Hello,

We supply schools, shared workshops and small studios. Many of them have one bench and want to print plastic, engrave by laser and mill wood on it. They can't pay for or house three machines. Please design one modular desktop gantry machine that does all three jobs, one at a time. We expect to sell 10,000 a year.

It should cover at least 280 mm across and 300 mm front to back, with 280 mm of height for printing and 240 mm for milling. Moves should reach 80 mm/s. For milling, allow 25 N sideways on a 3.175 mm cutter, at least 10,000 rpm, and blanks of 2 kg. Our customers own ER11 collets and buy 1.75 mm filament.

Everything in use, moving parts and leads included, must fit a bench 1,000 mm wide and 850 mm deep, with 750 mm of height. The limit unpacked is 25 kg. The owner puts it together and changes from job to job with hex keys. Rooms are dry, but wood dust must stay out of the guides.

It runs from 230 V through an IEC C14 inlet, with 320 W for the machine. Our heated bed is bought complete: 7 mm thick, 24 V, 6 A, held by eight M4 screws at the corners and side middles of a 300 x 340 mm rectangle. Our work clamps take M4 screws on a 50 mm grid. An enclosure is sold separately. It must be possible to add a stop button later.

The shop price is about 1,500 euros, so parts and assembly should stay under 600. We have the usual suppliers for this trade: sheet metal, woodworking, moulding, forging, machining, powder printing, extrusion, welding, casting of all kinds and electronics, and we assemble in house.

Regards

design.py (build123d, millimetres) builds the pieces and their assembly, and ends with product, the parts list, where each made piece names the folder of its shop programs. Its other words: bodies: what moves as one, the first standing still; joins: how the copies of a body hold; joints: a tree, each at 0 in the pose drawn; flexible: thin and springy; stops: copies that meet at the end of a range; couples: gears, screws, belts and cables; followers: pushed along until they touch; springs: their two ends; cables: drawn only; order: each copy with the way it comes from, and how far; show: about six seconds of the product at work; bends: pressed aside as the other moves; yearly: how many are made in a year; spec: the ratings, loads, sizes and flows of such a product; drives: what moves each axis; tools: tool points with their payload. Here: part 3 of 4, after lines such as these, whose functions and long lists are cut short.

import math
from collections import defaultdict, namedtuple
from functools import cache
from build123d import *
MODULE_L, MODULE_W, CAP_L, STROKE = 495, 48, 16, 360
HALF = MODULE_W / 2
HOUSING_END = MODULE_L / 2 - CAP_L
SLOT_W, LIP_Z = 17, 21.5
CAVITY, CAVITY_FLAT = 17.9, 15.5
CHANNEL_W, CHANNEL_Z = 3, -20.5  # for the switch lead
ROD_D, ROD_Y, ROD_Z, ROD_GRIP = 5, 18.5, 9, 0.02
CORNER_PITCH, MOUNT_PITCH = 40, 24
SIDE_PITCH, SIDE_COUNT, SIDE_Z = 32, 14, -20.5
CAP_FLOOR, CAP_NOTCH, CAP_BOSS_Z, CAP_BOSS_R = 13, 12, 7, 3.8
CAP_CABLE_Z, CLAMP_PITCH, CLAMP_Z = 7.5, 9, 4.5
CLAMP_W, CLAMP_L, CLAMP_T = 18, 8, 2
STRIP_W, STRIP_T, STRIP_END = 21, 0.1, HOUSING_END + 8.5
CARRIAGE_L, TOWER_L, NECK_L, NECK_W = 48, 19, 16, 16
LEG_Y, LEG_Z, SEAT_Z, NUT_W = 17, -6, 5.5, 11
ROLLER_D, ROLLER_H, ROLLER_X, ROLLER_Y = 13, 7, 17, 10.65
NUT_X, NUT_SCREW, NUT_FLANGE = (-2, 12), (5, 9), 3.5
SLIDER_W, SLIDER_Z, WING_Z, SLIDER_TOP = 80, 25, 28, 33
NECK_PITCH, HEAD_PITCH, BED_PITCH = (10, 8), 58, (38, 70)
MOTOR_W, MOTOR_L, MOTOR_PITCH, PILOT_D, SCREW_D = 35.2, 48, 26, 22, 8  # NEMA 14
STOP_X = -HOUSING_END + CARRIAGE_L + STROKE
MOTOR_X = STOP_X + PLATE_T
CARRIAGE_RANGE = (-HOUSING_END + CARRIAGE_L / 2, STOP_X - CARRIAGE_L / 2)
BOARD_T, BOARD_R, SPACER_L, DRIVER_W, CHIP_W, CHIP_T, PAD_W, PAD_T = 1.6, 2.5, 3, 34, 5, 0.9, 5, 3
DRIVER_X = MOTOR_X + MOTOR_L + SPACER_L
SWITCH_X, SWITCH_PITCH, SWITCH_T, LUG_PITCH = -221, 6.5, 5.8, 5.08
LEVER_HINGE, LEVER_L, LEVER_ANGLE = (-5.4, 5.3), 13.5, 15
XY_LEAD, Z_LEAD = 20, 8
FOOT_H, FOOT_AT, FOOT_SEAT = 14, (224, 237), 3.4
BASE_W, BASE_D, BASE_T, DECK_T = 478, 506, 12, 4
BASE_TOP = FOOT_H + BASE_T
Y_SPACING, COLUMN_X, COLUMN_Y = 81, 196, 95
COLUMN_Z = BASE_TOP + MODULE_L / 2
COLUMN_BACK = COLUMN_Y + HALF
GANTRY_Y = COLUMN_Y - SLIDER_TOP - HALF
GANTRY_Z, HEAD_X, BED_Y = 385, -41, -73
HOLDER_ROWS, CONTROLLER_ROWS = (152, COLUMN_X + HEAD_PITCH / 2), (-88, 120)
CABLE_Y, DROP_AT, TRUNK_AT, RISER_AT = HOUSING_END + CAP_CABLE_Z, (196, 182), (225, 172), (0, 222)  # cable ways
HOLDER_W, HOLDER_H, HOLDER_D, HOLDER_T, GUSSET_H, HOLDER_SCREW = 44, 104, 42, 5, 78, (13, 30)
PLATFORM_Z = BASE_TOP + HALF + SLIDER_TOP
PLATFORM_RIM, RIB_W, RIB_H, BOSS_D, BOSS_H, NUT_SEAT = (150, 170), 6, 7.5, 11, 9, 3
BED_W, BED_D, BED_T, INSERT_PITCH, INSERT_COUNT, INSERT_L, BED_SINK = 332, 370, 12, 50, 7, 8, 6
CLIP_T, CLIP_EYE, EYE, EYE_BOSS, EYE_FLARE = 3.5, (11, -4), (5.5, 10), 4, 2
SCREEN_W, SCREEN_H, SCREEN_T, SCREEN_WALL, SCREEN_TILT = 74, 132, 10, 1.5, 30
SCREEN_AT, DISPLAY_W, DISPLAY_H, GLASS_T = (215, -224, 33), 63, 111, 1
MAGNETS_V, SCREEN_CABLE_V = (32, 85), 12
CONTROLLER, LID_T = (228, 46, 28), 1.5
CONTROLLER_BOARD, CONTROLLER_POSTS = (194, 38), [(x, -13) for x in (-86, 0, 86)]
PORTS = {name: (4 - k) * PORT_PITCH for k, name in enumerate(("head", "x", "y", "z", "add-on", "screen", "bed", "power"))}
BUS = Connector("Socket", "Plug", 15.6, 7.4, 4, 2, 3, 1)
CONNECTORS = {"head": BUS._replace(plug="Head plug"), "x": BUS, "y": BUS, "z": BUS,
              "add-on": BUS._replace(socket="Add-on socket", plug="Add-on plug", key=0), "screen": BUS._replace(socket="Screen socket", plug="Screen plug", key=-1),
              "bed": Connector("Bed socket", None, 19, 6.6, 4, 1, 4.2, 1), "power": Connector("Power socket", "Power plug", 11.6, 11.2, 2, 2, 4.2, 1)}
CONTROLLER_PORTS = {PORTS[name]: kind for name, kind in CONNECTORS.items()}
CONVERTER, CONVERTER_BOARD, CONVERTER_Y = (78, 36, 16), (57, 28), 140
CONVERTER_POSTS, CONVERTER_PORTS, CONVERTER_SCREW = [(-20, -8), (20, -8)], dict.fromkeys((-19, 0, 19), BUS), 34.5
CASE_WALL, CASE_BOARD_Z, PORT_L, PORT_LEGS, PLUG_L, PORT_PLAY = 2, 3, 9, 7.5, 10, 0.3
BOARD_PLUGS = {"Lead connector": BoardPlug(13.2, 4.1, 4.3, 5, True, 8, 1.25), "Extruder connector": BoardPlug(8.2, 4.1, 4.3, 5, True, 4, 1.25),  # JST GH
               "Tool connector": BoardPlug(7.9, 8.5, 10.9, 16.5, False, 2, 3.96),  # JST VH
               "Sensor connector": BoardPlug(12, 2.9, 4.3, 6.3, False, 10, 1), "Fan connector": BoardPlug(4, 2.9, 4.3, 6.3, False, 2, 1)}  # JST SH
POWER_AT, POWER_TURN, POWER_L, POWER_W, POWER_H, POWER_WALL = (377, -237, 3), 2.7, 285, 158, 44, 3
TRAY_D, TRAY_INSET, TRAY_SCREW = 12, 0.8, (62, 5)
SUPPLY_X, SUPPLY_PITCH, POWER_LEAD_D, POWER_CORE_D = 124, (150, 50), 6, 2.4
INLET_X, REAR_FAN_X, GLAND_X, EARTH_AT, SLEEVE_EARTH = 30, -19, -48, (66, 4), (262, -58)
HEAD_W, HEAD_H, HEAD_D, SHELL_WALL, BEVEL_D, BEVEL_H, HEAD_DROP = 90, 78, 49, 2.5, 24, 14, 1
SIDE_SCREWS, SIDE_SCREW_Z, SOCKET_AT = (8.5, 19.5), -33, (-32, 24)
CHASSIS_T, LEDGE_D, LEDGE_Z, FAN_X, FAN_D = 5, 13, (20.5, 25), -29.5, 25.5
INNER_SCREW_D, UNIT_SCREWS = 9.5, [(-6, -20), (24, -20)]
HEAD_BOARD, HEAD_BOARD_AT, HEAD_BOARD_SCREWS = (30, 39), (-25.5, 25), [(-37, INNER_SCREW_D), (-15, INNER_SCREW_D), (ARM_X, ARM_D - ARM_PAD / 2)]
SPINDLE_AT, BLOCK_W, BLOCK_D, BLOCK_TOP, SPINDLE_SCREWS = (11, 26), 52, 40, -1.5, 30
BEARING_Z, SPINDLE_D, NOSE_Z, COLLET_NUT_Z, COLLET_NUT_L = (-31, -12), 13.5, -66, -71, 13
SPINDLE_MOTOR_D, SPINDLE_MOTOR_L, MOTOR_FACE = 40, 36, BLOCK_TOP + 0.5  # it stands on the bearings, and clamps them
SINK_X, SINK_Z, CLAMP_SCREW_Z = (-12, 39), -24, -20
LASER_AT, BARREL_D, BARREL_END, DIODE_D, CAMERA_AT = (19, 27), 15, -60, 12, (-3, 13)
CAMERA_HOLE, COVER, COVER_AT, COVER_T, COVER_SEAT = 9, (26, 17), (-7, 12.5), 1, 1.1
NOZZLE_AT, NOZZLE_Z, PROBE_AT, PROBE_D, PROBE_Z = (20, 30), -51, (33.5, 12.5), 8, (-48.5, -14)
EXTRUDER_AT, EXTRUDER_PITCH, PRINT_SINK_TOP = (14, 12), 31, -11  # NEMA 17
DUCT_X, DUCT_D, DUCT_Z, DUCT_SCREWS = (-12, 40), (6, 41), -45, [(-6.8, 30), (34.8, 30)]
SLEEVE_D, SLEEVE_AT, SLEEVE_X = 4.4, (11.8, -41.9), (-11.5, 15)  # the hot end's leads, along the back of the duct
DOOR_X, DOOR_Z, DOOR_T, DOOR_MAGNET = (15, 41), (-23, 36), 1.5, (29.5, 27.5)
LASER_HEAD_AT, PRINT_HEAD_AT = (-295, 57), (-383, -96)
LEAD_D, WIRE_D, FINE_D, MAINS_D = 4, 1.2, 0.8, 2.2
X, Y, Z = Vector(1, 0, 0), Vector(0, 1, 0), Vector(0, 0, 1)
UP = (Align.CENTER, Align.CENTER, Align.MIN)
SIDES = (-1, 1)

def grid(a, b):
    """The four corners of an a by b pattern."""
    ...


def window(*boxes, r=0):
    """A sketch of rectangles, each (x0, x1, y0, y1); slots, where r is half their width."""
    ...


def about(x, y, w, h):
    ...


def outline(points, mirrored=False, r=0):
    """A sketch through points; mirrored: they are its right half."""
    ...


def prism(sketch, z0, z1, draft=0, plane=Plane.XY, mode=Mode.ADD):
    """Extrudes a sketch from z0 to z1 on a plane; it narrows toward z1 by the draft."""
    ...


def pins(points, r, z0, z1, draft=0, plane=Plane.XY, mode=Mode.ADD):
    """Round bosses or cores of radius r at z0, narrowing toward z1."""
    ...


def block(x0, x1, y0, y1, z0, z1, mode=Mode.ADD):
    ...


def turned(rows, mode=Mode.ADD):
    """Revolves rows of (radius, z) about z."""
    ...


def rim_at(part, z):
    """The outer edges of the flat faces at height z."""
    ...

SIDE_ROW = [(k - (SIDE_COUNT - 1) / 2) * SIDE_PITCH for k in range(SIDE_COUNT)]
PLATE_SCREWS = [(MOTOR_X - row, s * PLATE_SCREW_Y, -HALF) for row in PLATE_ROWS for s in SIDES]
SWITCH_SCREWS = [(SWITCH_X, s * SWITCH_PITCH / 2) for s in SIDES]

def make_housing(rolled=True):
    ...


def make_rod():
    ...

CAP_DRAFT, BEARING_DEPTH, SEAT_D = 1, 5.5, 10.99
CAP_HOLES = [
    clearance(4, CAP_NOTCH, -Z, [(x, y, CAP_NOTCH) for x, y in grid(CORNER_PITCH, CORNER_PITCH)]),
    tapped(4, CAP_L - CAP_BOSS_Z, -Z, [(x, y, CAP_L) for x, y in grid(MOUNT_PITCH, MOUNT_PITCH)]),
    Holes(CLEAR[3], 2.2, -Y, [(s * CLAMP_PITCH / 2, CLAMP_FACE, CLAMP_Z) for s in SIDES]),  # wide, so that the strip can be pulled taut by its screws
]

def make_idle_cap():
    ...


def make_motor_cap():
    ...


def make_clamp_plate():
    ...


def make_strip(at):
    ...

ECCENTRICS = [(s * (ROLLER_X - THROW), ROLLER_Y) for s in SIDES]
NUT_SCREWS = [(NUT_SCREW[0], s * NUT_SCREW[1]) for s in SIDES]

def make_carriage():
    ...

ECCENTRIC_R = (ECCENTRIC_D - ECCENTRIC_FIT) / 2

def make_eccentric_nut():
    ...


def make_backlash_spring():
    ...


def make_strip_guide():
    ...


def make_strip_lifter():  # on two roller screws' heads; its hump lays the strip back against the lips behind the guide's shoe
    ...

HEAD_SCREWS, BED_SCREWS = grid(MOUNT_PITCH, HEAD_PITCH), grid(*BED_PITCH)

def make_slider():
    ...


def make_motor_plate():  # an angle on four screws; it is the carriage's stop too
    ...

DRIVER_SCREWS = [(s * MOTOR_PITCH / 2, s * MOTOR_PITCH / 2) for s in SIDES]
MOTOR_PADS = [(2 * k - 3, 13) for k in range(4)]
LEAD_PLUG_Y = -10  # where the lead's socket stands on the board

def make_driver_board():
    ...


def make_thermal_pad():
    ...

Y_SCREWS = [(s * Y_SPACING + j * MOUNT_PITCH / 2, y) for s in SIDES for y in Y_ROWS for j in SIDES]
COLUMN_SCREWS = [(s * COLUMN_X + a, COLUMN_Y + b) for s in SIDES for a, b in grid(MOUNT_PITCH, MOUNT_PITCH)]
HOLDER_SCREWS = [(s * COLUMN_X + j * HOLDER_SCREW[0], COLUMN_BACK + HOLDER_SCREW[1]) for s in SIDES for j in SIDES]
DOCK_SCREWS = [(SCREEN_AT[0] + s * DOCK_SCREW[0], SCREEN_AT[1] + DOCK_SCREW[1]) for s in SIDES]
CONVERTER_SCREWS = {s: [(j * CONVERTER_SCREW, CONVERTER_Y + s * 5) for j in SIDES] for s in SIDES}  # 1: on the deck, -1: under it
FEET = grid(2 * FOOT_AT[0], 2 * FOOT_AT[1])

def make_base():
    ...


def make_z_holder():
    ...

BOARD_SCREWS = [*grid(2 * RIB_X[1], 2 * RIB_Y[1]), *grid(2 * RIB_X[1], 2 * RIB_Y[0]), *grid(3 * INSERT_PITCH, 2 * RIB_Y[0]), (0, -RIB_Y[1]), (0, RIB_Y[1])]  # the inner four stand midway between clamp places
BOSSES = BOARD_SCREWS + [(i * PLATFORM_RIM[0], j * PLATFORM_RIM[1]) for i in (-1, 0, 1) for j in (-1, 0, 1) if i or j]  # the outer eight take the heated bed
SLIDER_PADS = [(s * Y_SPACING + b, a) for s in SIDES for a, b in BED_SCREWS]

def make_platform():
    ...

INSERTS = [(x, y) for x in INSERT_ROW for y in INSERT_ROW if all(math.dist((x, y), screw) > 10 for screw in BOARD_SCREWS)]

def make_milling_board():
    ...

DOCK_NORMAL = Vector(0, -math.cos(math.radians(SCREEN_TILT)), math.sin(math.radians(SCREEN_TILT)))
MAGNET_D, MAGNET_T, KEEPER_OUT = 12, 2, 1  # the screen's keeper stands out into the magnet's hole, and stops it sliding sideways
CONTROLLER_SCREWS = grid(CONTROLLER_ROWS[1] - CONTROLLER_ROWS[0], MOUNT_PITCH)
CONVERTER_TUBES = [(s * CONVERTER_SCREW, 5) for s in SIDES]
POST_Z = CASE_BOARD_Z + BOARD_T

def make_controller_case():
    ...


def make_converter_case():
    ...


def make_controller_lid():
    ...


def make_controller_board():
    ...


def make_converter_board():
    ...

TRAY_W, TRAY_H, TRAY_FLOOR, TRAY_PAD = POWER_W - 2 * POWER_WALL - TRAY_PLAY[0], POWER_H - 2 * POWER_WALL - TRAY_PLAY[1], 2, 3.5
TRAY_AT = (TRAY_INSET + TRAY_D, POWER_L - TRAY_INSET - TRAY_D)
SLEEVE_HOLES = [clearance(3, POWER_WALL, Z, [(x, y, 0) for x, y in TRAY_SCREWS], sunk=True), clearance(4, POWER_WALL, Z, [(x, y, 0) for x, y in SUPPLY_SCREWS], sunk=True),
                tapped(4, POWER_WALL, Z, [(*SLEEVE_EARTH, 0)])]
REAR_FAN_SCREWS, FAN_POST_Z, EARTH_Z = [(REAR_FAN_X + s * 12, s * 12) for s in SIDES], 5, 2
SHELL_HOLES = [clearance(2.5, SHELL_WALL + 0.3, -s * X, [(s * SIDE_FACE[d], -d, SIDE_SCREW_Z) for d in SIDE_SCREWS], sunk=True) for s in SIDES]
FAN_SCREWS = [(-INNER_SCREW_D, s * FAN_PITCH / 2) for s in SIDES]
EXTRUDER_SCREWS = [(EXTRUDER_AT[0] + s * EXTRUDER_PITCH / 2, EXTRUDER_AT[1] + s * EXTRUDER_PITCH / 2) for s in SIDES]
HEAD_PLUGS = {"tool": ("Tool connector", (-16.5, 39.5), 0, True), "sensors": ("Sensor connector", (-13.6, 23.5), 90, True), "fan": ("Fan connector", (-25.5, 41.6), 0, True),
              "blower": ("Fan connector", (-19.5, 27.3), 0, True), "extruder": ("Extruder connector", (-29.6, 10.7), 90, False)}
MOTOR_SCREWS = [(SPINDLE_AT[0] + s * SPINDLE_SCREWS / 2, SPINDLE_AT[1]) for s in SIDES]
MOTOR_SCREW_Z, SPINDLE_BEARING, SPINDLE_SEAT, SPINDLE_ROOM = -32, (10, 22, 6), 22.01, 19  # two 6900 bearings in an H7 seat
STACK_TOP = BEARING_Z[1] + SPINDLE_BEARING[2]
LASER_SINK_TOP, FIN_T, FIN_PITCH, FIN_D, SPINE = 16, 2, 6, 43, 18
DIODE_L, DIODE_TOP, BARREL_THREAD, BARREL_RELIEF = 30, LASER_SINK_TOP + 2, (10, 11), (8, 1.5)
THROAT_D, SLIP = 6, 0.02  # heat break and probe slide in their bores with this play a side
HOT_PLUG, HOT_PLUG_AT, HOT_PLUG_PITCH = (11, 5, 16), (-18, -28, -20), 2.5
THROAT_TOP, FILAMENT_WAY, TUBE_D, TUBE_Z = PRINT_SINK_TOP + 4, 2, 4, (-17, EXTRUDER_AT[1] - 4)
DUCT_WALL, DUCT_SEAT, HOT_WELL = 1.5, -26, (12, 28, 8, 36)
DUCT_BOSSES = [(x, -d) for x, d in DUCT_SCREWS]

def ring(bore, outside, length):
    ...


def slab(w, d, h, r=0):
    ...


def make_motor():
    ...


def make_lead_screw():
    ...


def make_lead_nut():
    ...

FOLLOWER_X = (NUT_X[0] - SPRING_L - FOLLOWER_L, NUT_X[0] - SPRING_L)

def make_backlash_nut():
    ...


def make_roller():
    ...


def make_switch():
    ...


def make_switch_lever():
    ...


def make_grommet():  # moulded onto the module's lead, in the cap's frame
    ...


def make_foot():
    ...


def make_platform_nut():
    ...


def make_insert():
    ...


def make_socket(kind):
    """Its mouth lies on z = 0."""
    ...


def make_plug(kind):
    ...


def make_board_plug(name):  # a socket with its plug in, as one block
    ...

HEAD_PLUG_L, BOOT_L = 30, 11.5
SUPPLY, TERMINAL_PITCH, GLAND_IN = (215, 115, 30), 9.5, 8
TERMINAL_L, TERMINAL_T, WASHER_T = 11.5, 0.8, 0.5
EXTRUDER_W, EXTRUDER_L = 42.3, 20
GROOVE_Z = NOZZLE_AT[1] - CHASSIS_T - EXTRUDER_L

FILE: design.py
@cache
def make_extruder_idler():  # lever, idler wheel, spring and its post
    p, line = EXTRUDER_PITCH / 2, NOZZLE_AT[0] - EXTRUDER_AT[0]
    with BuildPart() as idler:
        pins([(p, -p), (-p, p)], 3.5, 0, 13)
        prism(outline([(p - 3, -p), (p + 3, -p), (p + 4, p + 4), (p - 3, p + 4), (p - 3, 5), (line + 2.5, 2.5), (line + 2.5, -2.5), (p - 3, -5)]), 7.5, 13)
        pins([(line + 5.8, 0)], 5, GROOVE_Z - 2, 7.5)
        pins([(p, 10.2)], 2.6, -p, p, plane=Plane.YZ)
        pins([(p, p)], 3.5, 13, HEAD_D - DOOR_T - MAGNET_T - CHASSIS_T - EXTRUDER_L)  # the door's keeper
    return idler.part


SOCK_Z, SOCK_D, SOCK_W, SOCK_T = (-47, -37), (9, 35), 13, 1.5
HEATER_Z = (SOCK_Z[0] + SOCK_T, SOCK_Z[1])


@cache
def make_heat_break():
    r, bore, seat = THROAT_D / 2 - SLIP, FILAMENT_WAY / 2, TUBE_D / 2 - 0.04
    with BuildPart() as throat:
        turned([(bore, HEATER_Z[1]), (1.6, HEATER_Z[1]), (1.6, SINK_Z - 2), (r, SINK_Z - 2), (r, THROAT_TOP), (seat, THROAT_TOP), (seat, TUBE_Z[0]), (bore, TUBE_Z[0])])
    return throat.part


def sock_outline(inset):
    return window((inset - SOCK_W / 2, SOCK_W / 2 - inset, NOZZLE_AT[1] - SOCK_D[1] + inset, NOZZLE_AT[1] - SOCK_D[0] - inset), r=2.5 - inset)


@cache
def make_heater_block():
    with BuildPart() as heater:
        prism(sock_outline(SOCK_T), *HEATER_Z)
        pins([(0, 0)], 3, HEATER_Z[0], SOCK_Z[0])
        pins([(0, 0)], 1, *SOCK_Z, mode=Mode.SUBTRACT)
    return heater.part


@cache
def make_heater_sock():
    with BuildPart() as sock:
        prism(sock_outline(0), *SOCK_Z)
        fillet(rim_at(sock, SOCK_Z[0]), 1)
        add(make_heater_block(), mode=Mode.SUBTRACT)
        pins([(0, 0)], 2, *SOCK_Z, mode=Mode.SUBTRACT)
        pins([(NOZZLE_AT[1] - SLEEVE_AT[0], SLEEVE_AT[1])], SLEEVE_D / 2, -SOCK_W, 0, plane=Plane.YZ, mode=Mode.SUBTRACT)
    return sock.part


@cache
def make_nozzle():
    with BuildPart() as nozzle:
        with BuildSketch(Plane.XY.offset(SOCK_Z[0])):
            RegularPolygon(3.2, 6, major_radius=False)
        extrude(amount=-2)
        turned([(0, SOCK_Z[0] - 2), (2.8, SOCK_Z[0] - 2), (0.5, NOZZLE_Z), (0, NOZZLE_Z)])
        pins([(0, 0)], 0.2, SOCK_Z[0], NOZZLE_Z, mode=Mode.SUBTRACT)
    return nozzle.part


BLOWER = (20, 20, 7)


@cache
def make_blower():
    with BuildPart() as blower:
        prism(window(about(0, 0, *BLOWER[:2]), r=1.5), 0, BLOWER[2])
        pins([(0, 0)], 7, 0, BLOWER[2] - 1, mode=Mode.SUBTRACT)
        block(0, BLOWER[0], -5, 5, 1, BLOWER[2] - 1, mode=Mode.SUBTRACT)
        pins([(0, 0)], 4, 0.5, BLOWER[2])
    return blower.part


@cache
def disc(d, h):
    with BuildPart() as part:
        Cylinder(d / 2, h, align=UP)
    return part.part


# ---------------------------------------------------------------- assembly
places, bodies = defaultdict(list), defaultdict(list, frame=[])
joins, axes, joints, stops, couples, followers, bends, springs, cables, drives = ([] for _ in range(10))
HERE = Location()
SCREWS = {"Socket screw": "ISO4762", "Button screw": "ISO7380", "Countersunk screw": "ISO10642", "Set screw": "ISO4026"}
# Screws in the modules and heads go in with thread locker
POLES = ("red", "black")


def frame(origin, x, z):
    return Plane(origin, x, z).location


def rounded(points, radius):
    """Points and headings along a run of straights that are joined by arcs."""
    points = [Vector(p) for p in points]
    run = [(points[0], (points[1] - points[0]).normalized())]
    for before, corner, after in zip(points, points[1:], points[2:]):
        a, b = (corner - before).normalized(), (after - corner).normalized()
        half = math.radians(a.get_angle(b)) / 2
        reach = radius * math.tan(half)
        middle = corner + (b - a).normalized() * radius * (1 / math.cos(half) - 1)
        run += [(corner - a * reach, a), (middle, (a + b).normalized()), (corner + b * reach, b)]
    run.append((points[-1], (points[-1] - points[-2]).normalized()))
    return [step for step, last in zip(run, [None, *run]) if last is None or (step[0] - last[0]).length > 0.3]


class Unit:
    """Pieces that are put together aside, in a frame of their own."""

    def __init__(self, name, at=HERE, body="frame"):
        self.name, self.at, self.body, self.steps, self.copies = name, at, body, [], []

    def unit(self, name, at=HERE, body=None):
        return Unit(f"{self.name} {name}", self.at * at, body or self.body)

    def point(self, xyz):
        return [round(v, 3) for v in (self.at * Location(xyz)).position]

    def way(self, direction):
        return [round(v, 5) for v in (self.at * Location(direction)).position - self.at.position]

    def place(self, piece, at=HERE, body=None):
        places[piece].append(self.at * at)
        copy = f"{piece}-{len(places[piece])}"
        bodies[body or self.body].append(copy)
        self.copies.append(copy)
        return copy

    def fit(self, copies, way=None, travel=30, **how):
        self.steps.append({"put": copies, **({} if way is None else {"from": self.way(way), "travel": travel}), **how})
        return copies

    def put(self, piece, at=HERE, way=None, travel=30, body=None, **how):
        return self.fit([self.place(piece, at, body)], way, travel, **how)[0]

    def put_all(self, piece, spots, way, travel=30, body=None):
        return self.fit([self.place(piece, at, body) for at in spots], way, travel)

    def screw(self, kind, m, length, seats, way, body=None, sunk=0):
        """Screws that come from one way, with their heads on the seats."""
        return self.put_all(f"{kind} M{m}x{length}", [Plane(seat, z_dir=way).location for seat in seats], way, length + sunk + 3, body)

    def take(self, unit, way=None, travel=30):
        self.steps.append({"group": unit.name, "steps": unit.steps})
        self.copies += unit.copies
        self.fit(["@" + unit.name], way, travel)

    def hinge(self, name, at, axis, on=None, **more):
        joints.append({"name": name, "type": "hinge", "on": on or self.body, "moves": name, "at": self.point(at), "axis": self.way(axis), **more})

    def run(self, points, d, body=None):
        return [[body or self.body, self.point(p), self.way(heading)] for p, heading in rounded(points, 3.3 * d)]

    def wire(self, points, d=WIRE_D, colour="black", sheath="rubber"):
        cables.append({"d": d, "finish": f"{colour} {sheath}", "through": self.run(points, d)})


def ball_bearing(unit, size, at, way, turning, travel=30):
    return unit.fit([unit.place(f"Bearing {size} outer ring", at), unit.place(f"Bearing {size} inner ring", at, turning)], way, travel)


def fan(unit, size, at, way):
    name = f"{unit.name} fan"
    unit.hinge(name, at.position, way)
    return unit.fit([unit.place(f"Fan {size} frame", at), unit.place(f"Fan {size} rotor", at, name)], way, 30)[0]


def end_cap(module, side, screw_joint, strip):
    """A cap with its strip clamp. The motor cap lets the lead out. The idle cap steadies the lead screw, and is tightened
    with the carriage run up to it, so that the nut centres its bearing; then the strip is pulled to 15 N by its screws, and clamped."""
    on_end = frame((side * HOUSING_END, 0, 0), side * Y, side * X)
    plate = module.put("Clamp plate", on_end * frame((0, LIP_Z - STRIP_T - CLAMP_T, CLAMP_Z), X, Y), side * X, 12)
    joins.append([plate, strip, "glue"])  # stuck under the strip's end, which it stiffens for the cap to slide over
    cap = module.unit("motor cap" if side > 0 else "idle cap", on_end)
    copy = cap.put("Motor cap" if side > 0 else "Idle cap")
    if side > 0:
        cap.put("Grommet", HERE, -Z, 15)
    else:
        joins.append([ball_bearing(cap, 685, Pos(0, 0, BEARING_DEPTH - 5), -Z, screw_joint)[0], copy, "press"])
    module.take(cap, side * X, 25)
    module.screw("Socket screw", 4, 20, [(side * (HOUSING_END + CAP_NOTCH), y, z) for y, z in grid(CORNER_PITCH, CORNER_PITCH)], side * X)
    module.screw("Button screw", 2.5, 5, [(on_end * Pos(at)).position for at in CAP_HOLES[2].at], Z)
    return copy


def rolling_carriage(module, at, axis, moves, rods, kind):
    """The carriage with its rollers, the strip's lifters and the two halves of the nut."""
    carriage = module.unit("carriage", Pos(at, 0, 0), moves)
    carriage.copy = carriage.put("Carriage")
    carriage.put_all("Eccentric nut", [Location((x, y, LEG_Z), (0, 0, 180 * (x < 0))) for x, y in ECCENTRICS], -Z, 20)
    wheels = grid(2 * ROLLER_X, 2 * ROLLER_Y)
    for k, (x, y) in enumerate(wheels, 1):
        name, seat = f"{module.name} roller {k}", Pos(x, y, SEAT_Z)
        carriage.hinge(name, seat.position, Z)
        roller = carriage.fit([carriage.place("Roller", seat, name), carriage.place("Roller hub", seat)], Z, 30)[0]
        couples.append({"follows": name, "drive": axis, "between": [roller, rods[y > 0]], "friction": True})
    axles = carriage.screw("Socket screw", 4, 16, [(x, y, SEAT_Z + ROLLER_H) for x, y in wheels], Z)
    carriage.lifters = carriage.put_all("Strip lifter", [Rot(0, 0, 180), HERE], Z, 15)
    joins.extend([lifter, axle, "press"] for lifter, axle in zip(carriage.lifters, axles[1:3]))
    carriage.nut = carriage.put(f"{kind} lead nut", HERE, -Z, 25)
    carriage.screw("Socket screw", 3, 10, [(x, y, LEG_Z - NUT_FLANGE) for x, y in NUT_SCREWS], -Z)
    spring = carriage.put("Backlash spring", frame((FOLLOWER_X[1], 0, 0), Y, X), -X, CARRIAGE_L / 2)
    springs.append({"copy": spring, "from": [moves, carriage.point((FOLLOWER_X[1], 0, 0))], "to": [moves, carriage.point((NUT_X[0], 0, 0))]})
    carriage.put(f"{kind} backlash nut", HERE, -X, CARRIAGE_L)
    return carriage

def linear_module(name, at, axis, fixed, moves, slide, sense=1):
    """One module; its carriage stands at slide, and sense says whether the axis counts toward its motor."""
    module, turning, on_slide = Unit(name, at, fixed), f"{name} screw", Pos(slide, 0, 0)
    kind, lead = ("Z", Z_LEAD) if axis == "z" else ("XY", XY_LEAD)
    housing = module.put("Housing")
    rods = module.put_all("Guide rod", [Pos(0, s * ROD_Y, ROD_Z) for s in SIDES], X, 2 * HOUSING_END + 5)
    joins.extend([rod, housing, "crimp"] for rod in rods)

    # The rollers are set on their rods: each eccentric is run over the key hole and turned, then locked from the open end that it faces.
    rolling = rolling_carriage(module, slide, axis, moves, rods, kind)
    carriage, nut = rolling.copy, rolling.nut
    module.take(rolling, -X, slide + HOUSING_END + CARRIAGE_L)
    for s, (x, y) in zip(SIDES, ECCENTRICS):
        module.screw("Set screw", 3, 4, [(slide + x + s * (ECCENTRIC_R + 4), y, 0)], s * X, moves)

    on_floor = Location((SWITCH_X, 0, -CAVITY), (0, 0, -90))  # the fin meets its lever head-on, and presses it 3 mm
    lever = module.fit([module.place("Limit switch", on_floor), module.place("Switch lever", on_floor, f"{name} switch")], -X, 25)[1]
    module.hinge(f"{name} switch", (on_floor * Pos(*LEVER_HINGE, SWITCH_T / 2)).position, -Z, range=[0, LEVER_ANGLE - 1.5])
    module.screw("Socket screw", 2, 10, [(x, y, SWITCH_T - CAVITY) for x, y in SWITCH_SCREWS], Z)

    drive, on_motor = module.unit("drive"), frame((MOTOR_X, 0, 0), -Y, -X)
    motor, screw = drive.fit([drive.place(f"{kind} motor", on_motor), drive.place(f"{kind} lead screw", on_motor, turning)])
    plate = drive.put("Motor plate", on_motor, -X, 2 * HOUSING_END)
    drive.screw("Countersunk screw", 3, 10, [(STOP_X, y, z) for y, z in grid(MOTOR_PITCH, MOTOR_PITCH)], -X)
    drive.put_all("Board spacer", [frame((DRIVER_X - SPACER_L, y, z), Y, X) for y, z in DRIVER_SCREWS], X, 10)
    loaded, on_board = drive.unit("board"), frame((DRIVER_X + BOARD_T, 0, 0), Y, X)
    board = loaded.put("Driver board", frame((DRIVER_X, 0, 0), Y, X))
    for piece, y in (("Driver chip", 0), ("Lead connector", LEAD_PLUG_Y)):
        joins.append([loaded.put(piece, on_board * Pos(0, y, 0), X, 10), board, "solder"])
    drive.take(loaded, X, 10)
    drive.screw("Button screw", 3, 8, [(DRIVER_X + BOARD_T, y, z) for y, z in DRIVER_SCREWS], X)
    drive.put("Thermal pad", on_board * Pos(0, 0, CHIP_T), X, 10)
    module.take(drive, X, 2 * HOUSING_END + 15)  # its screw is wound in through the nut
    module.screw("Countersunk screw", 3, 12, PLATE_SCREWS, -Z)

    strip = module.put(f"{axis.upper()} dust strip", in_place="threaded")
    end_cap(module, 1, turning, strip)
    idle_cap = end_cap(module, -1, turning, strip)
    guide = module.put("Strip guide", on_slide, Z, 15, moves)
    module.put("Slider", on_slide, Z, 15, moves)
    module.screw("Countersunk screw", 3, 12, [(slide + x, y, SLIDER_TOP) for x, y in grid(*NECK_PITCH)], Z, moves)
    bends.extend([strip, piece] for piece in (guide, carriage, *rolling.lifters))

    # The range is the module's stroke, stop to stop. The controller uses 320 of it in X, 350 in Y, and in Z 330 with the
    # print head or 275 with the milling head, whose collet would reach the board after 305
    ends = [sense * (end - slide) for end in CARRIAGE_RANGE]
    if not any(joint["name"] == axis for joint in axes):
        axes.append({"name": axis, "type": "slide", "on": fixed, "moves": moves, "at": module.point((slide, 0, 0)), "axis": module.way(sense * X), "range": sorted(ends)})
        drives.append({"joint": axis, "by": [motor, screw], **THRUST[axis], "brake": False})
    stops.extend({"joint": axis, "at": end, "between": [carriage, stop]} for end, stop in zip(ends, (idle_cap, plate)))
    module.hinge(turning, (MOTOR_X, 0, 0), sense * X)
    couples.append({"follows": turning, "drive": axis, "ratio": -360 / lead, "between": [screw, nut], "unit": True})
    followers.append({"joint": f"{name} switch", "between": [lever, carriage], "toward": -1})

    for y, z in MOTOR_PADS:  # the motor's four leads
        module.wire([(x, y, z) for x in (DRIVER_X - SPACER_L, DRIVER_X)], 1)
    for s, lug in zip(SIDES, (0, LUG_PITCH)):  # the switch's two, round its side and along the channel
        y, z, low, back, side = 0.6 * s, SWITCH_T / 2 - CAVITY, CHANNEL_Z + 0.6, SWITCH_X - 8.5 + 0.5 * s, 11.2 - 0.5 * s
        module.wire([(SWITCH_X - 5, lug, z), (back, lug, z), (back, side, z), (SWITCH_X + 14, side, z), (SWITCH_X + 24, y, z), (SWITCH_X + 36, y, low),
                     (DRIVER_X - 1, y, low), (DRIVER_X - 1, y, -13)], FINE_D)
    module.outlet = [module.point((CABLE_Y, 0, LEAD_PLUG_Y - BOARD_PLUGS["Lead connector"].reach))]
    return module


def port(x, size, kind):
    return frame((x, size[1] / 2 - 1, POST_Z + kind.h / 2), -X, Y)


def boxed_board(name, at, title, size, ports, posts):
    """A case with its board, whose sockets look out of one side, and the plugs in them."""
    box = Unit(name, at)
    box.put(f"{title} case")
    loaded = box.unit("board")
    board = loaded.put(f"{title} board", Pos(0, 0, CASE_BOARD_Z))
    sockets = loaded.fit([loaded.place(kind.socket, port(x, size, kind)) for x, kind in ports.items()], Z, 15)
    joins.extend([socket, board, "solder"] for socket in sockets)
    box.take(loaded, -Z, 20)
    box.screw("Button screw", 3, 6, [(x, y, CASE_BOARD_Z) for x, y in posts], -Z)
    box.plug_ends = []
    for (x, kind), socket in zip(ports.items(), sockets):
        box.plug_ends.append(box.point((port(x, size, kind) * Pos(0, 0, HEAD_PLUG_L + BOOT_L if kind.plug == "Head plug" else PLUG_L)).position))
        if kind.plug:
            joins.append([box.put(kind.plug, port(x, size, kind), Y, 10), socket, "press"])  # held by its contacts and its latch
    return box


def on_head_board(name):
    _, (x, d), turn, under = HEAD_PLUGS[name]
    return Location((x, -d, LEDGE_Z[1] if under else BOARD_TOP), (180 * under, 0, turn))


def into_plug(name, way, run):
    """The last stretch of a lead: straight into one way of a plug on the head board."""
    kind = BOARD_PLUGS[HEAD_PLUGS[name][0]]
    across = (way - (kind.ways - 1) / 2) * kind.pitch
    return [(on_head_board(name) * Pos((across, -reach, kind.h / 2) if kind.side else (across, 0, reach))).position for reach in (kind.reach + run, kind.reach)]


def head_frame(name, at, body="frame"):
    """What all heads share: the chassis, the board with its socket and connectors, and the fan."""
    head = Unit(name, at, body)
    head.chassis = head.put("Head chassis")
    fan(head, 40, frame((FAN_X, -FAN_D, 0), Y, -X), -X)
    head.screw("Button screw", 3, 16, [(FAN_X - 10, y, z) for y, z in FAN_SCREWS], -X)
    loaded = head.unit("board")
    board = loaded.put("Head board", Pos(HEAD_BOARD_AT[0], -HEAD_BOARD_AT[1], LEDGE_Z[1]))
    head.socket = loaded.put("Socket", HEAD_PORT, Z, 10)
    joins.append([head.socket, board, "solder"])
    joins.extend([loaded.put(piece, on_head_board(plug), -Z if under else Z, 10), board, "solder"] for plug, (piece, _, _, under) in HEAD_PLUGS.items())
    head.take(loaded, Z, 30)
    head.screw("Button screw", 2.5, 5, [(x, -d, BOARD_TOP) for x, d in HEAD_BOARD_SCREWS], Z)
    for k, colour in enumerate(POLES):
        corner, end = into_plug("fan", k, 6 + k)
        head.wire([(FAN_X, corner.Y, corner.Z), corner, end], FINE_D, colour)
    return head


def fasten_unit(head):
    head.screw("Countersunk screw", 3, 12, [(x, 0, z) for x, z in UNIT_SCREWS], Y)


def close_head(head, piece):
    copy = head.put(piece, HERE, -Y, HEAD_D + 5)
    for s, holes in zip(SIDES, SHELL_HOLES):
        head.screw("Countersunk screw", 2.5, 6, holes.at, s * X)
    return copy


def milling_head(at):
    """The spindle is built as a cartridge: each bearing is pressed on by its inner ring, and the whole slides into the block."""
    head = head_frame("milling head", at, "head")
    spindle, centre = head.unit("spindle"), Pos(SPINDLE_AT[0], -SPINDLE_AT[1], 0)
    spindle.put("Spindle block")
    cartridge, between = spindle.unit("cartridge", centre), Pos(0, 0, BEARING_Z[0] + SPINDLE_BEARING[2])
    shaft = cartridge.put("Spindle", body="spindle")
    lower = ball_bearing(cartridge, 6900, Pos(0, 0, BEARING_Z[0]), Z, "spindle", 35)
    cartridge.put("Inner spacer", between, Z, 30, "spindle")
    cartridge.put("Bearing spacer", between, Z, 30)
    upper = ball_bearing(cartridge, 6900, Pos(0, 0, BEARING_Z[1]), Z, "spindle")
    joins.extend([inner, shaft, "press"] for _, inner in (lower, upper))
    cartridge.put("Lock nut", Pos(0, 0, STACK_TOP), Z, 10, "spindle")
    spindle.take(cartridge, Z, 70)
    drive, on_face = spindle.unit("motor", centre), Pos(0, 0, MOTOR_FACE)
    motor = drive.fit([drive.place("Spindle motor", on_face), drive.place("Spindle motor shaft", on_face, "spindle")])
    joins.append([drive.put("Drive sleeve", HERE, -Z, 10, "spindle"), motor[1], "press"])
    spindle.take(drive, Z, 20)
    spindle.screw("Socket screw", 3, 35, [(x, -d, MOTOR_SCREW_Z) for x, d in MOTOR_SCREWS], -Z)
    spindle.put("Collet", centre, -Z, 25, "spindle")
    spindle.put("Collet nut", centre, -Z, 20, "spindle")
    head.take(spindle, -Y, 50)
    fasten_unit(head)
    close_head(head, "Milling shell")
    head.hinge("spindle", (centre * Pos(0, 0, NOSE_Z)).position, -Z)
    drives.append({"joint": "spindle", "by": motor, "rated": 0.04, "peak": 0.12, "speed": 12000 * 6, "brake": False})
    for k, colour in enumerate(POLES):
        corner, end = into_plug("tool", k, 7 - 2 * k)
        terminal = Vector(SPINDLE_AT[0], -SPINDLE_AT[1], corner.Z) + Vector(-SPINDLE_MOTOR_D / 2, 0, 0).rotate(Axis.Z, 20 + 10 * k)
        head.wire([terminal, corner, end], colour=colour)
    return head


def laser_head(at):
    head, centre = head_frame("laser head", at), Pos(LASER_AT[0], -LASER_AT[1], 0)
    sink = head.put("Laser sink", HERE, -Y, 50)
    fasten_unit(head)
    joins.append([head.put("Laser diode", centre, Z, 40), sink, "glue"])
    joins.append([head.put("Camera", Pos(CAMERA_AT[0], -CAMERA_AT[1], 0), -Z, 20), sink, "glue"])
    shell = close_head(head, "Laser shell")
    joins.append([head.put("Camera cover", Pos(COVER_AT[0], -COVER_AT[1], COVER_SEAT - COVER_T - HEAD_H / 2), -Z, 10), shell, "glue"])
    head.put("Laser barrel", centre, -Z, 30)
    for k in range(3):  # the laser's supply, ground and power signal
        _, end = into_plug("sensors", k, 0)
        y, high, low = 1 - LASER_AT[1] - k, DIODE_TOP + 4, LASER_SINK_TOP + 0.6
        head.wire([(LASER_AT[0], y, DIODE_TOP), (LASER_AT[0], y, high), (8, y, high), (-2, end.Y, low), (SINK_X[0] + 0.5, end.Y, low), end], FINE_D)
    for k in range(4):
        d, z, (corner, end) = CAMERA_AT[1] + 2 + k, SINK_Z - 2.5, into_plug("sensors", 3 + k, 8)
        head.wire([(CAMERA_AT[0] - 6, -d, z), (end.X, -d, z), (end.X, -d, -10), corner, end], FINE_D)
    return head


def print_head(at):
    head, centre = head_frame("print head", at), Pos(NOZZLE_AT[0], -NOZZLE_AT[1], 0)
    face = frame((EXTRUDER_AT[0], -CHASSIS_T - EXTRUDER_L, EXTRUDER_AT[1]), X, -Y)
    extruder = head.fit([head.place("Extruder motor", face), head.place("Extruder gear", face, "extruder"), head.place("Extruder idler", face)], -Y, 50)
    head.screw("Countersunk screw", 3, 8, [(x, 0, z) for x, z in EXTRUDER_SCREWS], Y)
    head.hinge("extruder", face.position, -Y)
    drives.append({"joint": "extruder", "by": extruder[:2], "rated": 0.1, "peak": 0.14, "speed": 720, "brake": False})
    joins.append([head.put("Runout sensor", face * Pos(1.5, 16.5, 0), Z, 15), extruder[0], "glue"])
    head.put("Print sink", HERE, -Y, 50)
    fasten_unit(head)
    blower = Pos(DUCT_X[0] - 0.1 - BLOWER[0] / 2, -CHASSIS_T - BLOWER[1] / 2, SINK_Z - BLOWER[2])
    joins.append([head.put("Blower", blower, -Y, 50), head.chassis, "glue"])
    head.put("Levelling probe", Pos(PROBE_AT[0], -PROBE_AT[1], PROBE_Z[0]), -Z, 40)
    head.screw("Set screw", 3, 3, [(PROBE_AT[0], PROBE_D / 2 - SLIP - PROBE_AT[1] + 3, CLAMP_SCREW_Z)], Y, sunk=CHASSIS_T)
    head.put("Print duct", HERE, -Z, 30)
    head.screw("Button screw", 3, 8, [(x, y, DUCT_SEAT) for x, y in DUCT_BOSSES], -Z)
    hot_end, (sleeve_d, sleeve_z) = head.unit("hot end"), SLEEVE_AT
    throat = hot_end.fit([*(hot_end.place(piece, centre) for piece in ("Heat break", "Heater block", "Silicone sock", "Nozzle")),
                          hot_end.place("Lead sleeve", frame((SLEEVE_X[0], -sleeve_d, sleeve_z), Y, X))])[0]
    joins.append([hot_end.put("Filament guide", centre, Z, 15), throat, "press"])
    head.take(hot_end, -Z, 60)
    head.screw("Set screw", 3, 10, [(NOZZLE_AT[0], SLIP - NOZZLE_AT[1] - THROAT_D / 2 - 10, CLAMP_SCREW_Z)], -Y)
    head.put("Hot end plug", Pos(*HOT_PLUG_AT), -Y, 30)
    close_head(head, "Print shell")
    door = head.unit("door")
    leaf = door.put("Print door")
    magnet = door.put("Magnet", frame((DOOR_MAGNET[0], DOOR_T - HEAD_D, DOOR_MAGNET[1]), X, Y), Y, 10)
    joins.extend([[magnet, leaf, "glue"], [magnet, extruder[2], "magnet"]])
    head.take(door, -Y, 10)
    for k in range(4):
        _, end = into_plug("extruder", k, 0)
        head.wire([(EXTRUDER_AT[0] - EXTRUDER_W / 2, end.Y, end.Z), end], FINE_D)
    for k, way in enumerate((5, 6, 7)):  # the runout sensor
        d, (corner, end) = NOZZLE_AT[1] - 2 + k, into_plug("sensors", way, 6)
        head.wire([(EXTRUDER_AT[0] - 2, -d, 26.5), (7, -d, 26.5), (-4, -d, corner.Z), (-8, -d, corner.Z), corner, end], FINE_D)
    for k, (plug, way) in enumerate((("tool", 0), ("tool", 1), ("sensors", 8), ("sensors", 9))):  # heater and thermistor: through the sleeve, and under the blower
        a, b = grid(1.1, 1.1)[k]
        x, (_, y, low), turn, run = HOT_PLUG_AT[0] + (k - 1.5) * HOT_PLUG_PITCH, HOT_PLUG_AT, SLEEVE_X[0] - 3.7 + a, SINK_Z - BLOWER[2] - 2.5 - b
        head.wire([(SLEEVE_X[1], -sleeve_d - b, sleeve_z + a), (turn, -sleeve_d - b, sleeve_z + a), (turn, -sleeve_d - b, run), (x, y, run), (x, y, low)], 1, "black", "glass fibre")
        head.wire([(x, y, low + HOT_PLUG[2]), (x, y, low + HOT_PLUG[2] + 3), *into_plug(plug, way, 3)], 1 if plug == "tool" else FINE_D, "red" if plug == "tool" else "white")
    for k, way in enumerate((0, 1, 3)):  # the probe, between two fins of the sink
        d, z, (corner, end) = PROBE_AT[1] + 2 + k, PROBE_Z[1] - 0.5, into_plug("sensors", way, 8)
        head.wire([(PROBE_AT[0] - 2, -d, z), (end.X, -d, z), (end.X, -d, 0), corner, end], FINE_D)
    for k, colour in enumerate(POLES):
        corner, end = into_plug("blower", k, 4)
        head.wire([(end.X, -23.5, SINK_Z), (end.X, -23.5, 5), corner, end], FINE_D, colour)
    return head


def power_module(at):
    """Supply and rear panel are wired on the bench. Their leads are long enough for the panel to lie beside the sleeve while the supply
    and the earth stud are screwed in, and fold up behind it; the gland is tightened last."""
    power = Unit("power module", at)
    sleeve = power.put("Power sleeve")
    power.put("Power supply", Pos(SUPPLY_X, 0, POWER_WALL), X, POWER_L)
    power.screw("Countersunk screw", 4, 6, SLEEVE_HOLES[1].at, -Z)  # the supply takes no more than 3 of thread
    stud = Pos(*SLEEVE_EARTH, POWER_WALL)
    power.screw("Button screw", 4, 10, SLEEVE_HOLES[2].at, -Z)
    for piece, z in (("Toothed washer", 0), ("Earth terminal", WASHER_T), ("Nut M4", WASHER_T + TERMINAL_T)):
        power.put(piece, stud * Pos(0, 0, z), path=[power.way(9 * Z), power.way(40 * X)])
    middle = POWER_WALL + TRAY_H / 2
    rear = power.unit("rear", frame((TRAY_AT[1], 0, middle), Y, X))
    panel = rear.put("Power rear panel")
    joins.append([rear.put("Mains inlet", Pos(INLET_X, 0, TRAY_D), Z, 40), panel, "snap"])
    rear.put("Cable gland", Pos(GLAND_X, 0, TRAY_D), Z, 15)
    fan(rear, 30, frame((REAR_FAN_X, 0, FAN_POST_Z), -Y, -Z), -Z)
    rear.screw("Button screw", 3, 16, [(x, y, FAN_POST_Z - 10) for x, y in REAR_FAN_SCREWS], -Z)
    rear.put("Toothed washer", frame((*EARTH_AT, EARTH_Z), X, -Z), -Z, 10)
    rear.put("Earth terminal", frame((*EARTH_AT, EARTH_Z - WASHER_T), X, -Z), -Z, 10)
    rear.screw("Socket screw", 4, 10, [(*EARTH_AT, EARTH_Z - WASHER_T - TERMINAL_T)], -Z)
    power.take(rear, X, 40)
    power.put("Power grille", frame((TRAY_AT[0], 0, middle), -Y, -X), -X, 20)
    power.screw("Countersunk screw", 3, 6, SLEEVE_HOLES[0].at, -Z)
    pads = power.put_all("Pad foot", [Pos(POWER_L / 2 + a, b, 0) for a, b in grid(POWER_L - 50, POWER_W - 24)], -Z, 10)
    joins.extend([pad, sleeve, "glue"] for pad in pads)

    # The supply's nine-way strip, from way 4 to way -4: live, neutral, earth, three of minus, three of plus
    terminal = lambda k: (SUPPLY_X + SUPPLY[0] / 2 - 6, k * TERMINAL_PITCH, POWER_WALL + SUPPLY[2] - 11.5)
    tab, lug = TRAY_AT[1] + TRAY_D - 32, TRAY_AT[1] + EARTH_Z - WASHER_T - TERMINAL_T - 1.2
    back, fold = tab - 8, POWER_W / 2 - 10
    for k, y, z, out, turn, colour in ((4, 14.5, 7, 18, (0, 12), "brown"), (3, 14.5, -7, 15.5, (0, -14), "blue"), (2, 18.5, 0, 13, (15, -2), "green")):
        power.wire([terminal(k), (tab - out, *terminal(k)[1:]), (tab - out, fold, middle + turn[0]), (back, fold, middle + turn[1]), (back, y, middle + z), (tab, y, middle + z)], MAINS_D, colour)
    power.wire([(tab, 18.5, middle), (tab - 9, 18.5, middle - 1), (tab - 9, 58, 6.5), (tab + 6, EARTH_AT[0], 6.5), (lug, EARTH_AT[0], 6.5), (lug, EARTH_AT[0], middle + EARTH_AT[1] - TERMINAL_L)], MAINS_D, "green")
    x, y, z = (stud * Pos(0, TERMINAL_L, WASHER_T + TERMINAL_T + 1.2)).position
    power.wire([(tab, 18.5, middle), (tab - 9, 18.5, middle - 2), (tab - 9, 0, z), (x, y + 14, z), (x, y, z)], MAINS_D, "green")
    for k, colour in ((-1, "black"), (-2, "red")):
        x, y, z = tab - 14 + 1.5 * k, REAR_FAN_X + 2 * k + 3, middle + 14
        power.wire([terminal(k), (x, *terminal(k)[1:]), (x, -fold, z), (tab + 3 + 1.5 * k, -fold, z), (tab + 3 + 1.5 * k, y, z), (TRAY_AT[1] + FAN_POST_Z - 10, y, z)], colour=colour)
    sheath = TRAY_AT[1] + TRAY_D - GLAND_IN  # the thick lead's two cores leave their sheath inside the gland
    for s, k, out, colour in zip(SIDES, (-4, 0), (20, 9), POLES):
        y = GLAND_X + s * POWER_CORE_D / 2
        power.wire([terminal(k), (tab - out, *terminal(k)[1:]), (tab - 9, y, middle), (sheath, y, middle)], POWER_CORE_D, colour)
    power.outlet = [power.point((x, GLAND_X, middle)) for x in (sheath, POWER_L + 45)]
    return power


def touch_screen(at):
    screen = Unit("screen", at)
    case = screen.put("Screen case")
    screen.keepers = screen.put_all("Keeper disc", [Pos(0, v, -KEEPER_OUT) for v in MAGNETS_V], Z, 15)
    joins.append([screen.put("Cable bush", Pos(0, SCREEN_CABLE_V, 0), Z, 15), case, "press"])
    glass = screen.fit([screen.place("Screen glass"), screen.place("Display")], Z, 15)[0]
    joins.extend([piece, case, "glue"] for piece in (*screen.keepers, glass))
    return screen


BOARD_TOP = LEDGE_Z[1] + BOARD_T
HEAD_PORT = frame((SOCKET_AT[0], -SOCKET_AT[1], BOARD_TOP + PORT_L), -Y, Z)
# Y and Z have two modules each, stepped together; a drive names one of the two motors and is rated for both
THRUST = {"x": {"rated": 28, "peak": 55, "speed": 100}, "y": {"rated": 2 * 28, "peak": 2 * 55, "speed": 100}, "z": {"rated": 2 * 60, "peak": 2 * 115, "speed": 40}}
HAND = {-1: "left", 1: "right"}
UNDER_DECK = BASE_TOP - DECK_T

machine = Unit("machine")
machine.put("Base", Pos(0, 0, FOOT_H))
machine.put_all("Foot", [Pos(x, y, FOOT_H) for x, y in FEET], -Z)
machine.screw("Socket screw", 4, 10, [(x, y, FOOT_H - FOOT_SEAT) for x, y in FEET], -Z)

converters = {}
for s, name in ((1, "y converter"), (-1, "z converter")):
    at = Location((0, CONVERTER_SCREWS[s][0][1] - CONVERTER_TUBES[0][1], BASE_TOP if s > 0 else UNDER_DECK), (0, 180 * (s < 0), 0))
    converters[s] = boxed_board(name, at, "Converter", CONVERTER, CONVERTER_PORTS, CONVERTER_POSTS)
    machine.take(converters[s], s * Z, 25)
    machine.screw("Socket screw", 3, 20, [converters[s].point((x, y, CONVERTER[2])) for x, y in CONVERTER_TUBES], s * Z)

table, platform = Unit("table"), Unit("platform", Pos(0, BED_Y, PLATFORM_Z), "bed")
web = platform.put("Platform")
joins.extend([nut, web, "press"] for nut in platform.put_all("Platform nut", [Pos(x, y, NUT_SEAT) for x, y in BOSSES], -Z, 10))
table.take(platform)
y_modules = {s: linear_module(f"{HAND[s]} y", frame((s * Y_SPACING, 0, BASE_TOP + HALF), Y, Z), "y", "frame", "bed", BED_Y) for s in SIDES}
for module in y_modules.values():
    table.take(module, -Z, 15)
table.screw("Socket screw", 4, 10, [(x, BED_Y + y, BASE_TOP + HALF + WING_Z) for x, y in SLIDER_PADS], -Z, "bed")
machine.take(table, Z, 30)
machine.screw("Socket screw", 4, 10, [(x, y, UNDER_DECK) for x, y in Y_SCREWS], -Z)

columns = {s: linear_module(f"{HAND[s]} z", frame((s * COLUMN_X, COLUMN_Y, COLUMN_Z), -Z, -Y), "z", "frame", "gantry", COLUMN_Z - GANTRY_Z, -1) for s in SIDES}
for s, column in columns.items():
    column.put("Z holder", frame((MODULE_L / 2, 0, -HALF), -Y, -Z), -Z, 15)
    column.screw("Socket screw", 4, 10, [(x, j * MOUNT_PITCH / 2, -HALF - HOLDER_T) for x in HOLDER_ROWS for j in SIDES], -Z)
    machine.take(column, Z, 20)
machine.screw("Socket screw", 4, 10, [(x, y, UNDER_DECK) for x, y in COLUMN_SCREWS + HOLDER_SCREWS], -Z)

beam = linear_module("x", frame((0, GANTRY_Y, GANTRY_Z), X, -Y), "x", "gantry", "head", HEAD_X)
machine.take(beam, -Y, 20)
machine.screw("Socket screw", 4, 10, [(s * COLUMN_X + b, COLUMN_Y - WING_Z, GANTRY_Z + a) for s in SIDES for a, b in HEAD_SCREWS], Y, "gantry")
cutter = milling_head(Pos(HEAD_X, GANTRY_Y - SLIDER_TOP, GANTRY_Z - HEAD_DROP))
machine.take(cutter, -Y, 20)
machine.put_all("Small washer", [frame((HEAD_X + a, GANTRY_Y - WING_Z, GANTRY_Z + b), X, Y) for a, b in HEAD_SCREWS], Y, 10, "head")  # they keep the screws' tips inside the chassis
machine.screw("Socket screw", 4, 10, [(HEAD_X + a, GANTRY_Y - WING_Z + WASHER_T, GANTRY_Z + b) for a, b in HEAD_SCREWS], Y, "head")
joins.append([machine.put("Head plug", cutter.at * HEAD_PORT, Z, 15, "head"), cutter.socket, "press"])  # held by its contacts and its latch

controller = boxed_board("controller", frame((COLUMN_X, COLUMN_BACK + LID_T, COLUMN_Z - sum(CONTROLLER_ROWS) / 2), Z, Y), "Controller", CONTROLLER, CONTROLLER_PORTS, CONTROLLER_POSTS)
machine.put("Controller lid", controller.at * Pos(0, 0, -LID_T), Y, 10)
machine.take(controller, Y, 15)
machine.screw("Socket screw", 4, 35, [controller.point((x, y, CONTROLLER[2])) for x, y in CONTROLLER_SCREWS], Y)
clip = Unit("clip", frame((COLUMN_X - HALF - CLIP_T, COLUMN_Y - SIDE_Z, COLUMN_Z + SIDE_ROW[-1]), Y, X))
machine.put("Cable clip", clip.at, -X, 10)
machine.screw("Socket screw", 3, 10, [clip.point((0, -k * SIDE_PITCH, 0)) for k in range(2)], -X)

wood = Unit("milling board", Pos(0, BED_Y, PLATFORM_Z + BOSS_H), "bed")
wood.put("Milling board")
wood.put_all("Insert", [Pos(x, y, INSERT_L) for x, y in INSERTS], -Z, 12)
machine.take(wood, Z, 20)
machine.screw("Socket screw", 4, 16, [wood.point((x, y, BED_T - BED_SINK)) for x, y in BOARD_SCREWS], Z, "bed", BED_SINK)

screen = touch_screen(Location(SCREEN_AT, (90 - SCREEN_TILT, 0, 0)))
dock = machine.put("Screen holder", Pos(*SCREEN_AT[:2], BASE_TOP), Z, 20)
machine.screw("Socket screw", 4, 8, [(x, y, UNDER_DECK) for x, y in DOCK_SCREWS], -Z)
dock_magnets = machine.put_all("Magnet", [screen.at * Pos(0, v, -KEEPER_OUT - MAGNET_T) for v in MAGNETS_V], DOCK_NORMAL, 10)
machine.take(screen, DOCK_NORMAL, 20)
for magnet, keeper in zip(dock_magnets, screen.keepers):
    joins.extend([[magnet, dock, "glue"], [magnet, keeper, "magnet"]])

power = power_module(Location(POWER_AT, (0, 0, 90 + POWER_TURN)))
spares = [laser_head(frame((*LASER_HEAD_AT, HEAD_H / 2), -X, -Z)), print_head(frame((*PRINT_HEAD_AT, 0), X, Y)), power]
for spare in spares:
    machine.take(spare, Z, 20)

# The leads between the boxes. Under the base they run below its ribs.
LOW, ports = 7, dict(zip(PORTS, controller.plug_ends))


def into_port(name, y, d=LEAD_D):
    """From under the base up through the deck, behind the right column, and into a port of the controller."""
    x, at_y, z = ports[name]
    out = x + 3.5 * d
    return [(TRUNK_AT[0], y, LOW), (TRUNK_AT[0], y, 50), (out, y, 110), (out, y, z - 5 * d), (out, at_y, z), ports[name]]


for k, s in enumerate(SIDES):
    end = converters[1].plug_ends[2 * k]
    up = s * (Y_SPACING - 38)
    machine.wire([*y_modules[s].outlet, (s * Y_SPACING, CABLE_Y, LOW), (up, CABLE_Y, LOW), (up, CABLE_Y, end[2] + 4), (end[0], end[1] + 25, end[2]), end], LEAD_D)
    end = converters[-1].plug_ends[2 - 2 * k]
    drop = (s * DROP_AT[0], DROP_AT[1] + 6)
    machine.wire([*columns[s].outlet, (*drop, COLUMN_Z - CABLE_Y), (*drop, LOW - 1), (s * 120, 192, LOW - 1), (end[0], 192, LOW), (end[0], end[1] + 6, end[2]), end], LEAD_D)
end = converters[1].plug_ends[1]
machine.wire([end, (0, RISER_AT[1] + 5, end[2]), (0, RISER_AT[1] + 5, LOW), (130, RISER_AT[1] + 5, LOW), (TRUNK_AT[0] - 12, RISER_AT[1] - 5, LOW), *into_port("y", TRUNK_AT[1] + 10)], LEAD_D)
end = converters[-1].plug_ends[1]
machine.wire([end, (0, end[1] + 8, end[2]), (0, 208, LOW - 4), (60, 208, LOW - 4), (150, TRUNK_AT[1], LOW - 4), (190, TRUNK_AT[1], LOW), *into_port("z", TRUNK_AT[1])], LEAD_D)
machine.wire([*power.outlet, *[(x, y, POWER_LEAD_D / 2 + 0.1) for x, y in ((385, 135), (340, TRUNK_AT[1] - 10), (270, TRUNK_AT[1] - 10))],
              *into_port("power", TRUNK_AT[1] - 10, POWER_LEAD_D)], POWER_LEAD_D)

COIL_X, COIL_Y, COIL_R, COIL_PITCH, COIL_D = 227, (-120, 40), 7.6, 8, 2.4
coil_z = BASE_TOP + COIL_R + COIL_D / 2 + 0.1
turns = [k * math.pi / 3 for k in range(6 * (COIL_Y[1] - COIL_Y[0]) // COIL_PITCH + 1)]
coil = [["frame", machine.point((COIL_X + COIL_R * math.sin(a), COIL_Y[0] + COIL_PITCH * a / math.tau, coil_z - COIL_R * math.cos(a))),
         machine.way(Vector(COIL_R * math.cos(a), COIL_PITCH / math.tau, COIL_R * math.sin(a)).normalized())] for a in turns]
low = coil_z - COIL_R
x, y, z = ports["screen"]
cables.append({"d": COIL_D, "finish": "black rubber", "through": [
    *machine.run([screen.point((0, SCREEN_CABLE_V, SCREEN_T - GLASS_T - 2)), screen.point((0, SCREEN_CABLE_V, -16)), (SCREEN_AT[0] - 3, -165, low), (SCREEN_AT[0] - 3, COIL_Y[0] - 2.5, low), (COIL_X - 2, COIL_Y[0] - 0.3, low)], COIL_D)[:-1], *coil,
    *machine.run([(COIL_X + 1, COIL_Y[1] + 0.2, low), (COIL_X + 9, COIL_Y[1] + 1.5, low), (COIL_X + 9, 143, low), (x + 10, 147, z), (x + 10, y, z), (x, y, z)], COIL_D)[2:]]})

x, y, z = ports["x"]
cables.append({"d": LEAD_D, "finish": "black rubber", "through": [
    *machine.run([*beam.outlet, (CABLE_Y, 78, GANTRY_Z), (226, 94, GANTRY_Z - 18), (226, 94, GANTRY_Z - 45)], LEAD_D, "gantry"),
    ["frame", [226, 94, 250], [0, 0, -1]], ["frame", [235, 106, 235], [0.6, 0.8, 0]], ["frame", [244, 118, 250], [0, 0, 1]],
    *machine.run([(x + 16, 118, 275), (x + 16, y, z), (x, y, z)], LEAD_D)]})

SLACK_Z = 235  # the head's lead slides through the clip, and its slack hangs behind the column
top, eye = cutter.point((HEAD_PORT * Pos(0, 0, HEAD_PLUG_L + BOOT_L)).position), clip.point((*CLIP_EYE, CLIP_T / 2))
x, y, z = ports["head"]
cables.append({"d": LEAD_D, "finish": "black rubber", "through": [
    ["head", top, [0, 0, 1]], ["head", [top[0], top[1], top[2] + 14], [0.05, 0.03, 1]], ["head", [-61, -10, 510], [0.5, 0.3, 0.8]], ["head", [-14, 20, 544], [0.85, 0.52, 0]],
    ["frame", [94, 80, 507], [0.8, 0.46, -0.38]], ["frame", [148, 119, 481], [0.85, 0.48, -0.24]],
    *machine.run([(eye[0] - 3, *eye[1:]), (COLUMN_X + 14, *eye[1:]), (COLUMN_X + 26, 160, 400), (COLUMN_X + 26, 165, SLACK_Z), (x + 14, 192, SLACK_Z),
                  (x + 14, 192, z), (x + 14, y, z), (x, y, z)], LEAD_D)]})

if __name__ == "__main__":
    assembly = Compound(children=[
        *[at * make_base() for at in places["Base"]],  # Base
        *[at * make_foot() for at in places["Foot"]],  # Foot
        *[at * make_z_holder() for at in places["Z holder"]],  # Z holder
        *[at * make_platform() for at in places["Platform"]],  # Platform
        *[at * make_platform_nut() for at in places["Platform nut"]],  # Platform nut
        *[at * make_milling_board() for at in places["Milling board"]],  # Milling board
        *[at * make_insert() for at in places["Insert"]],  # Insert
        *[at * make_housing() for at in places["Housing"]],  # Housing
        *[at * make_rod() for at in places["Guide rod"]],  # Guide rod

        *[at * make_idle_cap() for at in places["Idle cap"]],  # Idle cap
        *[at * make_motor_cap() for at in places["Motor cap"]],  # Motor cap
        *[at * make_clamp_plate() for at in places["Clamp plate"]],  # Clamp plate
        *[at * make_strip(HEAD_X) for at in places["X dust strip"]],  # X dust strip
        *[at * make_strip(BED_Y) for at in places["Y dust strip"]],  # Y dust strip
        *[at * make_strip(COLUMN_Z - GANTRY_Z) for at in places["Z dust strip"]],  # Z dust strip
        *[at * make_carriage() for at in places["Carriage"]],  # Carriage
        *[at * make_eccentric_nut() for at in places["Eccentric nut"]],  # Eccentric nut
        *[at * make_roller() for at in places["Roller"]],  # Roller
        *[at * ring(4, 6.5, ROLLER_H) for at in places["Roller hub"]],  # Roller hub
        *[at * make_strip_guide() for at in places["Strip guide"]],  # Strip guide
        *[at * make_strip_lifter() for at in places["Strip lifter"]],  # Strip lifter
        *[at * make_slider() for at in places["Slider"]],  # Slider
        *[at * make_motor_plate() for at in places["Motor plate"]],  # Motor plate
        *[at * make_motor() for at in places["XY motor"]],  # XY motor
        *[at * make_lead_screw() for at in places["XY lead screw"]],  # XY lead screw
        *[at * make_lead_nut() for at in places["XY lead nut"]],  # XY lead nut
        *[at * make_backlash_nut() for at in places["XY backlash nut"]],  # XY backlash nut
        *[at * make_motor() for at in places["Z motor"]],  # Z motor
        *[at * make_lead_screw() for at in places["Z lead screw"]],  # Z lead screw
        *[at * make_lead_nut() for at in places["Z lead nut"]],  # Z lead nut
        *[at * make_backlash_nut() for at in places["Z backlash nut"]],  # Z backlash nut
        *[at * make_backlash_spring() for at in places["Backlash spring"]],  # Backlash spring
        *[at * ring(7, 11, 5) for at in places["Bearing 685 outer ring"]],  # Bearing 685 outer ring
        *[at * ring(5, 6.9, 5) for at in places["Bearing 685 inner ring"]],  # Bearing 685 inner ring
        *[at * ring(3.2, 6, SPACER_L) for at in places["Board spacer"]],  # Board spacer
        *[at * make_driver_board() for at in places["Driver board"]],  # Driver board
        *[at * slab(CHIP_W, CHIP_W, CHIP_T) for at in places["Driver chip"]],  # Driver chip
        *[at * make_thermal_pad() for at in places["Thermal pad"]],  # Thermal pad
        *[at * make_switch() for at in places["Limit switch"]],  # Limit switch
        *[at * make_switch_lever() for at in places["Switch lever"]],  # Switch lever
        *[at * make_grommet() for at in places["Grommet"]],  # Grommet
        *[at * make_controller_case() for at in places["Controller case"]],  # Controller case
        *[at * make_controller_lid() for at in places["Controller lid"]],  # Controller lid
        *[at * make_controller_board() for at in places["Controller board"]],  # Controller board
        *[at * make_converter_case() for at in places["Converter case"]],  # Converter case
        *[at * make_converter_board() for at in places["Converter board"]],  # Converter board
        *[at * make_socket(BUS) for at in places["Socket"]],  # Socket
        *[at * make_plug(BUS) for at in places["Plug"]],  # Plug
        *[at * make_socket(CONNECTORS["add-on"]) for at in places["Add-on socket"]],  # Add-on socket
        *[at * make_plug(CONNECTORS["add-on"]) for at in places["Add-on plug"]],  # Add-on plug
        *[at * make_socket(CONNECTORS["screen"]) for at in places["Screen socket"]],  # Screen socket
        *[at * make_plug(CONNECTORS["screen"]) for at in places["Screen plug"]],  # Screen plug
        *[at * make_socket(CONNECTORS["bed"]) for at in places["Bed socket"]],  # Bed socket
        *[at * make_socket(CONNECTORS["power"]) for at in places["Power socket"]],  # Power socket
        *[at * make_plug(CONNECTORS["power"]) for at in places["Power plug"]],  # Power plug
        *[at * make_board_plug("Lead connector") for at in places["Lead connector"]],  # Lead connector
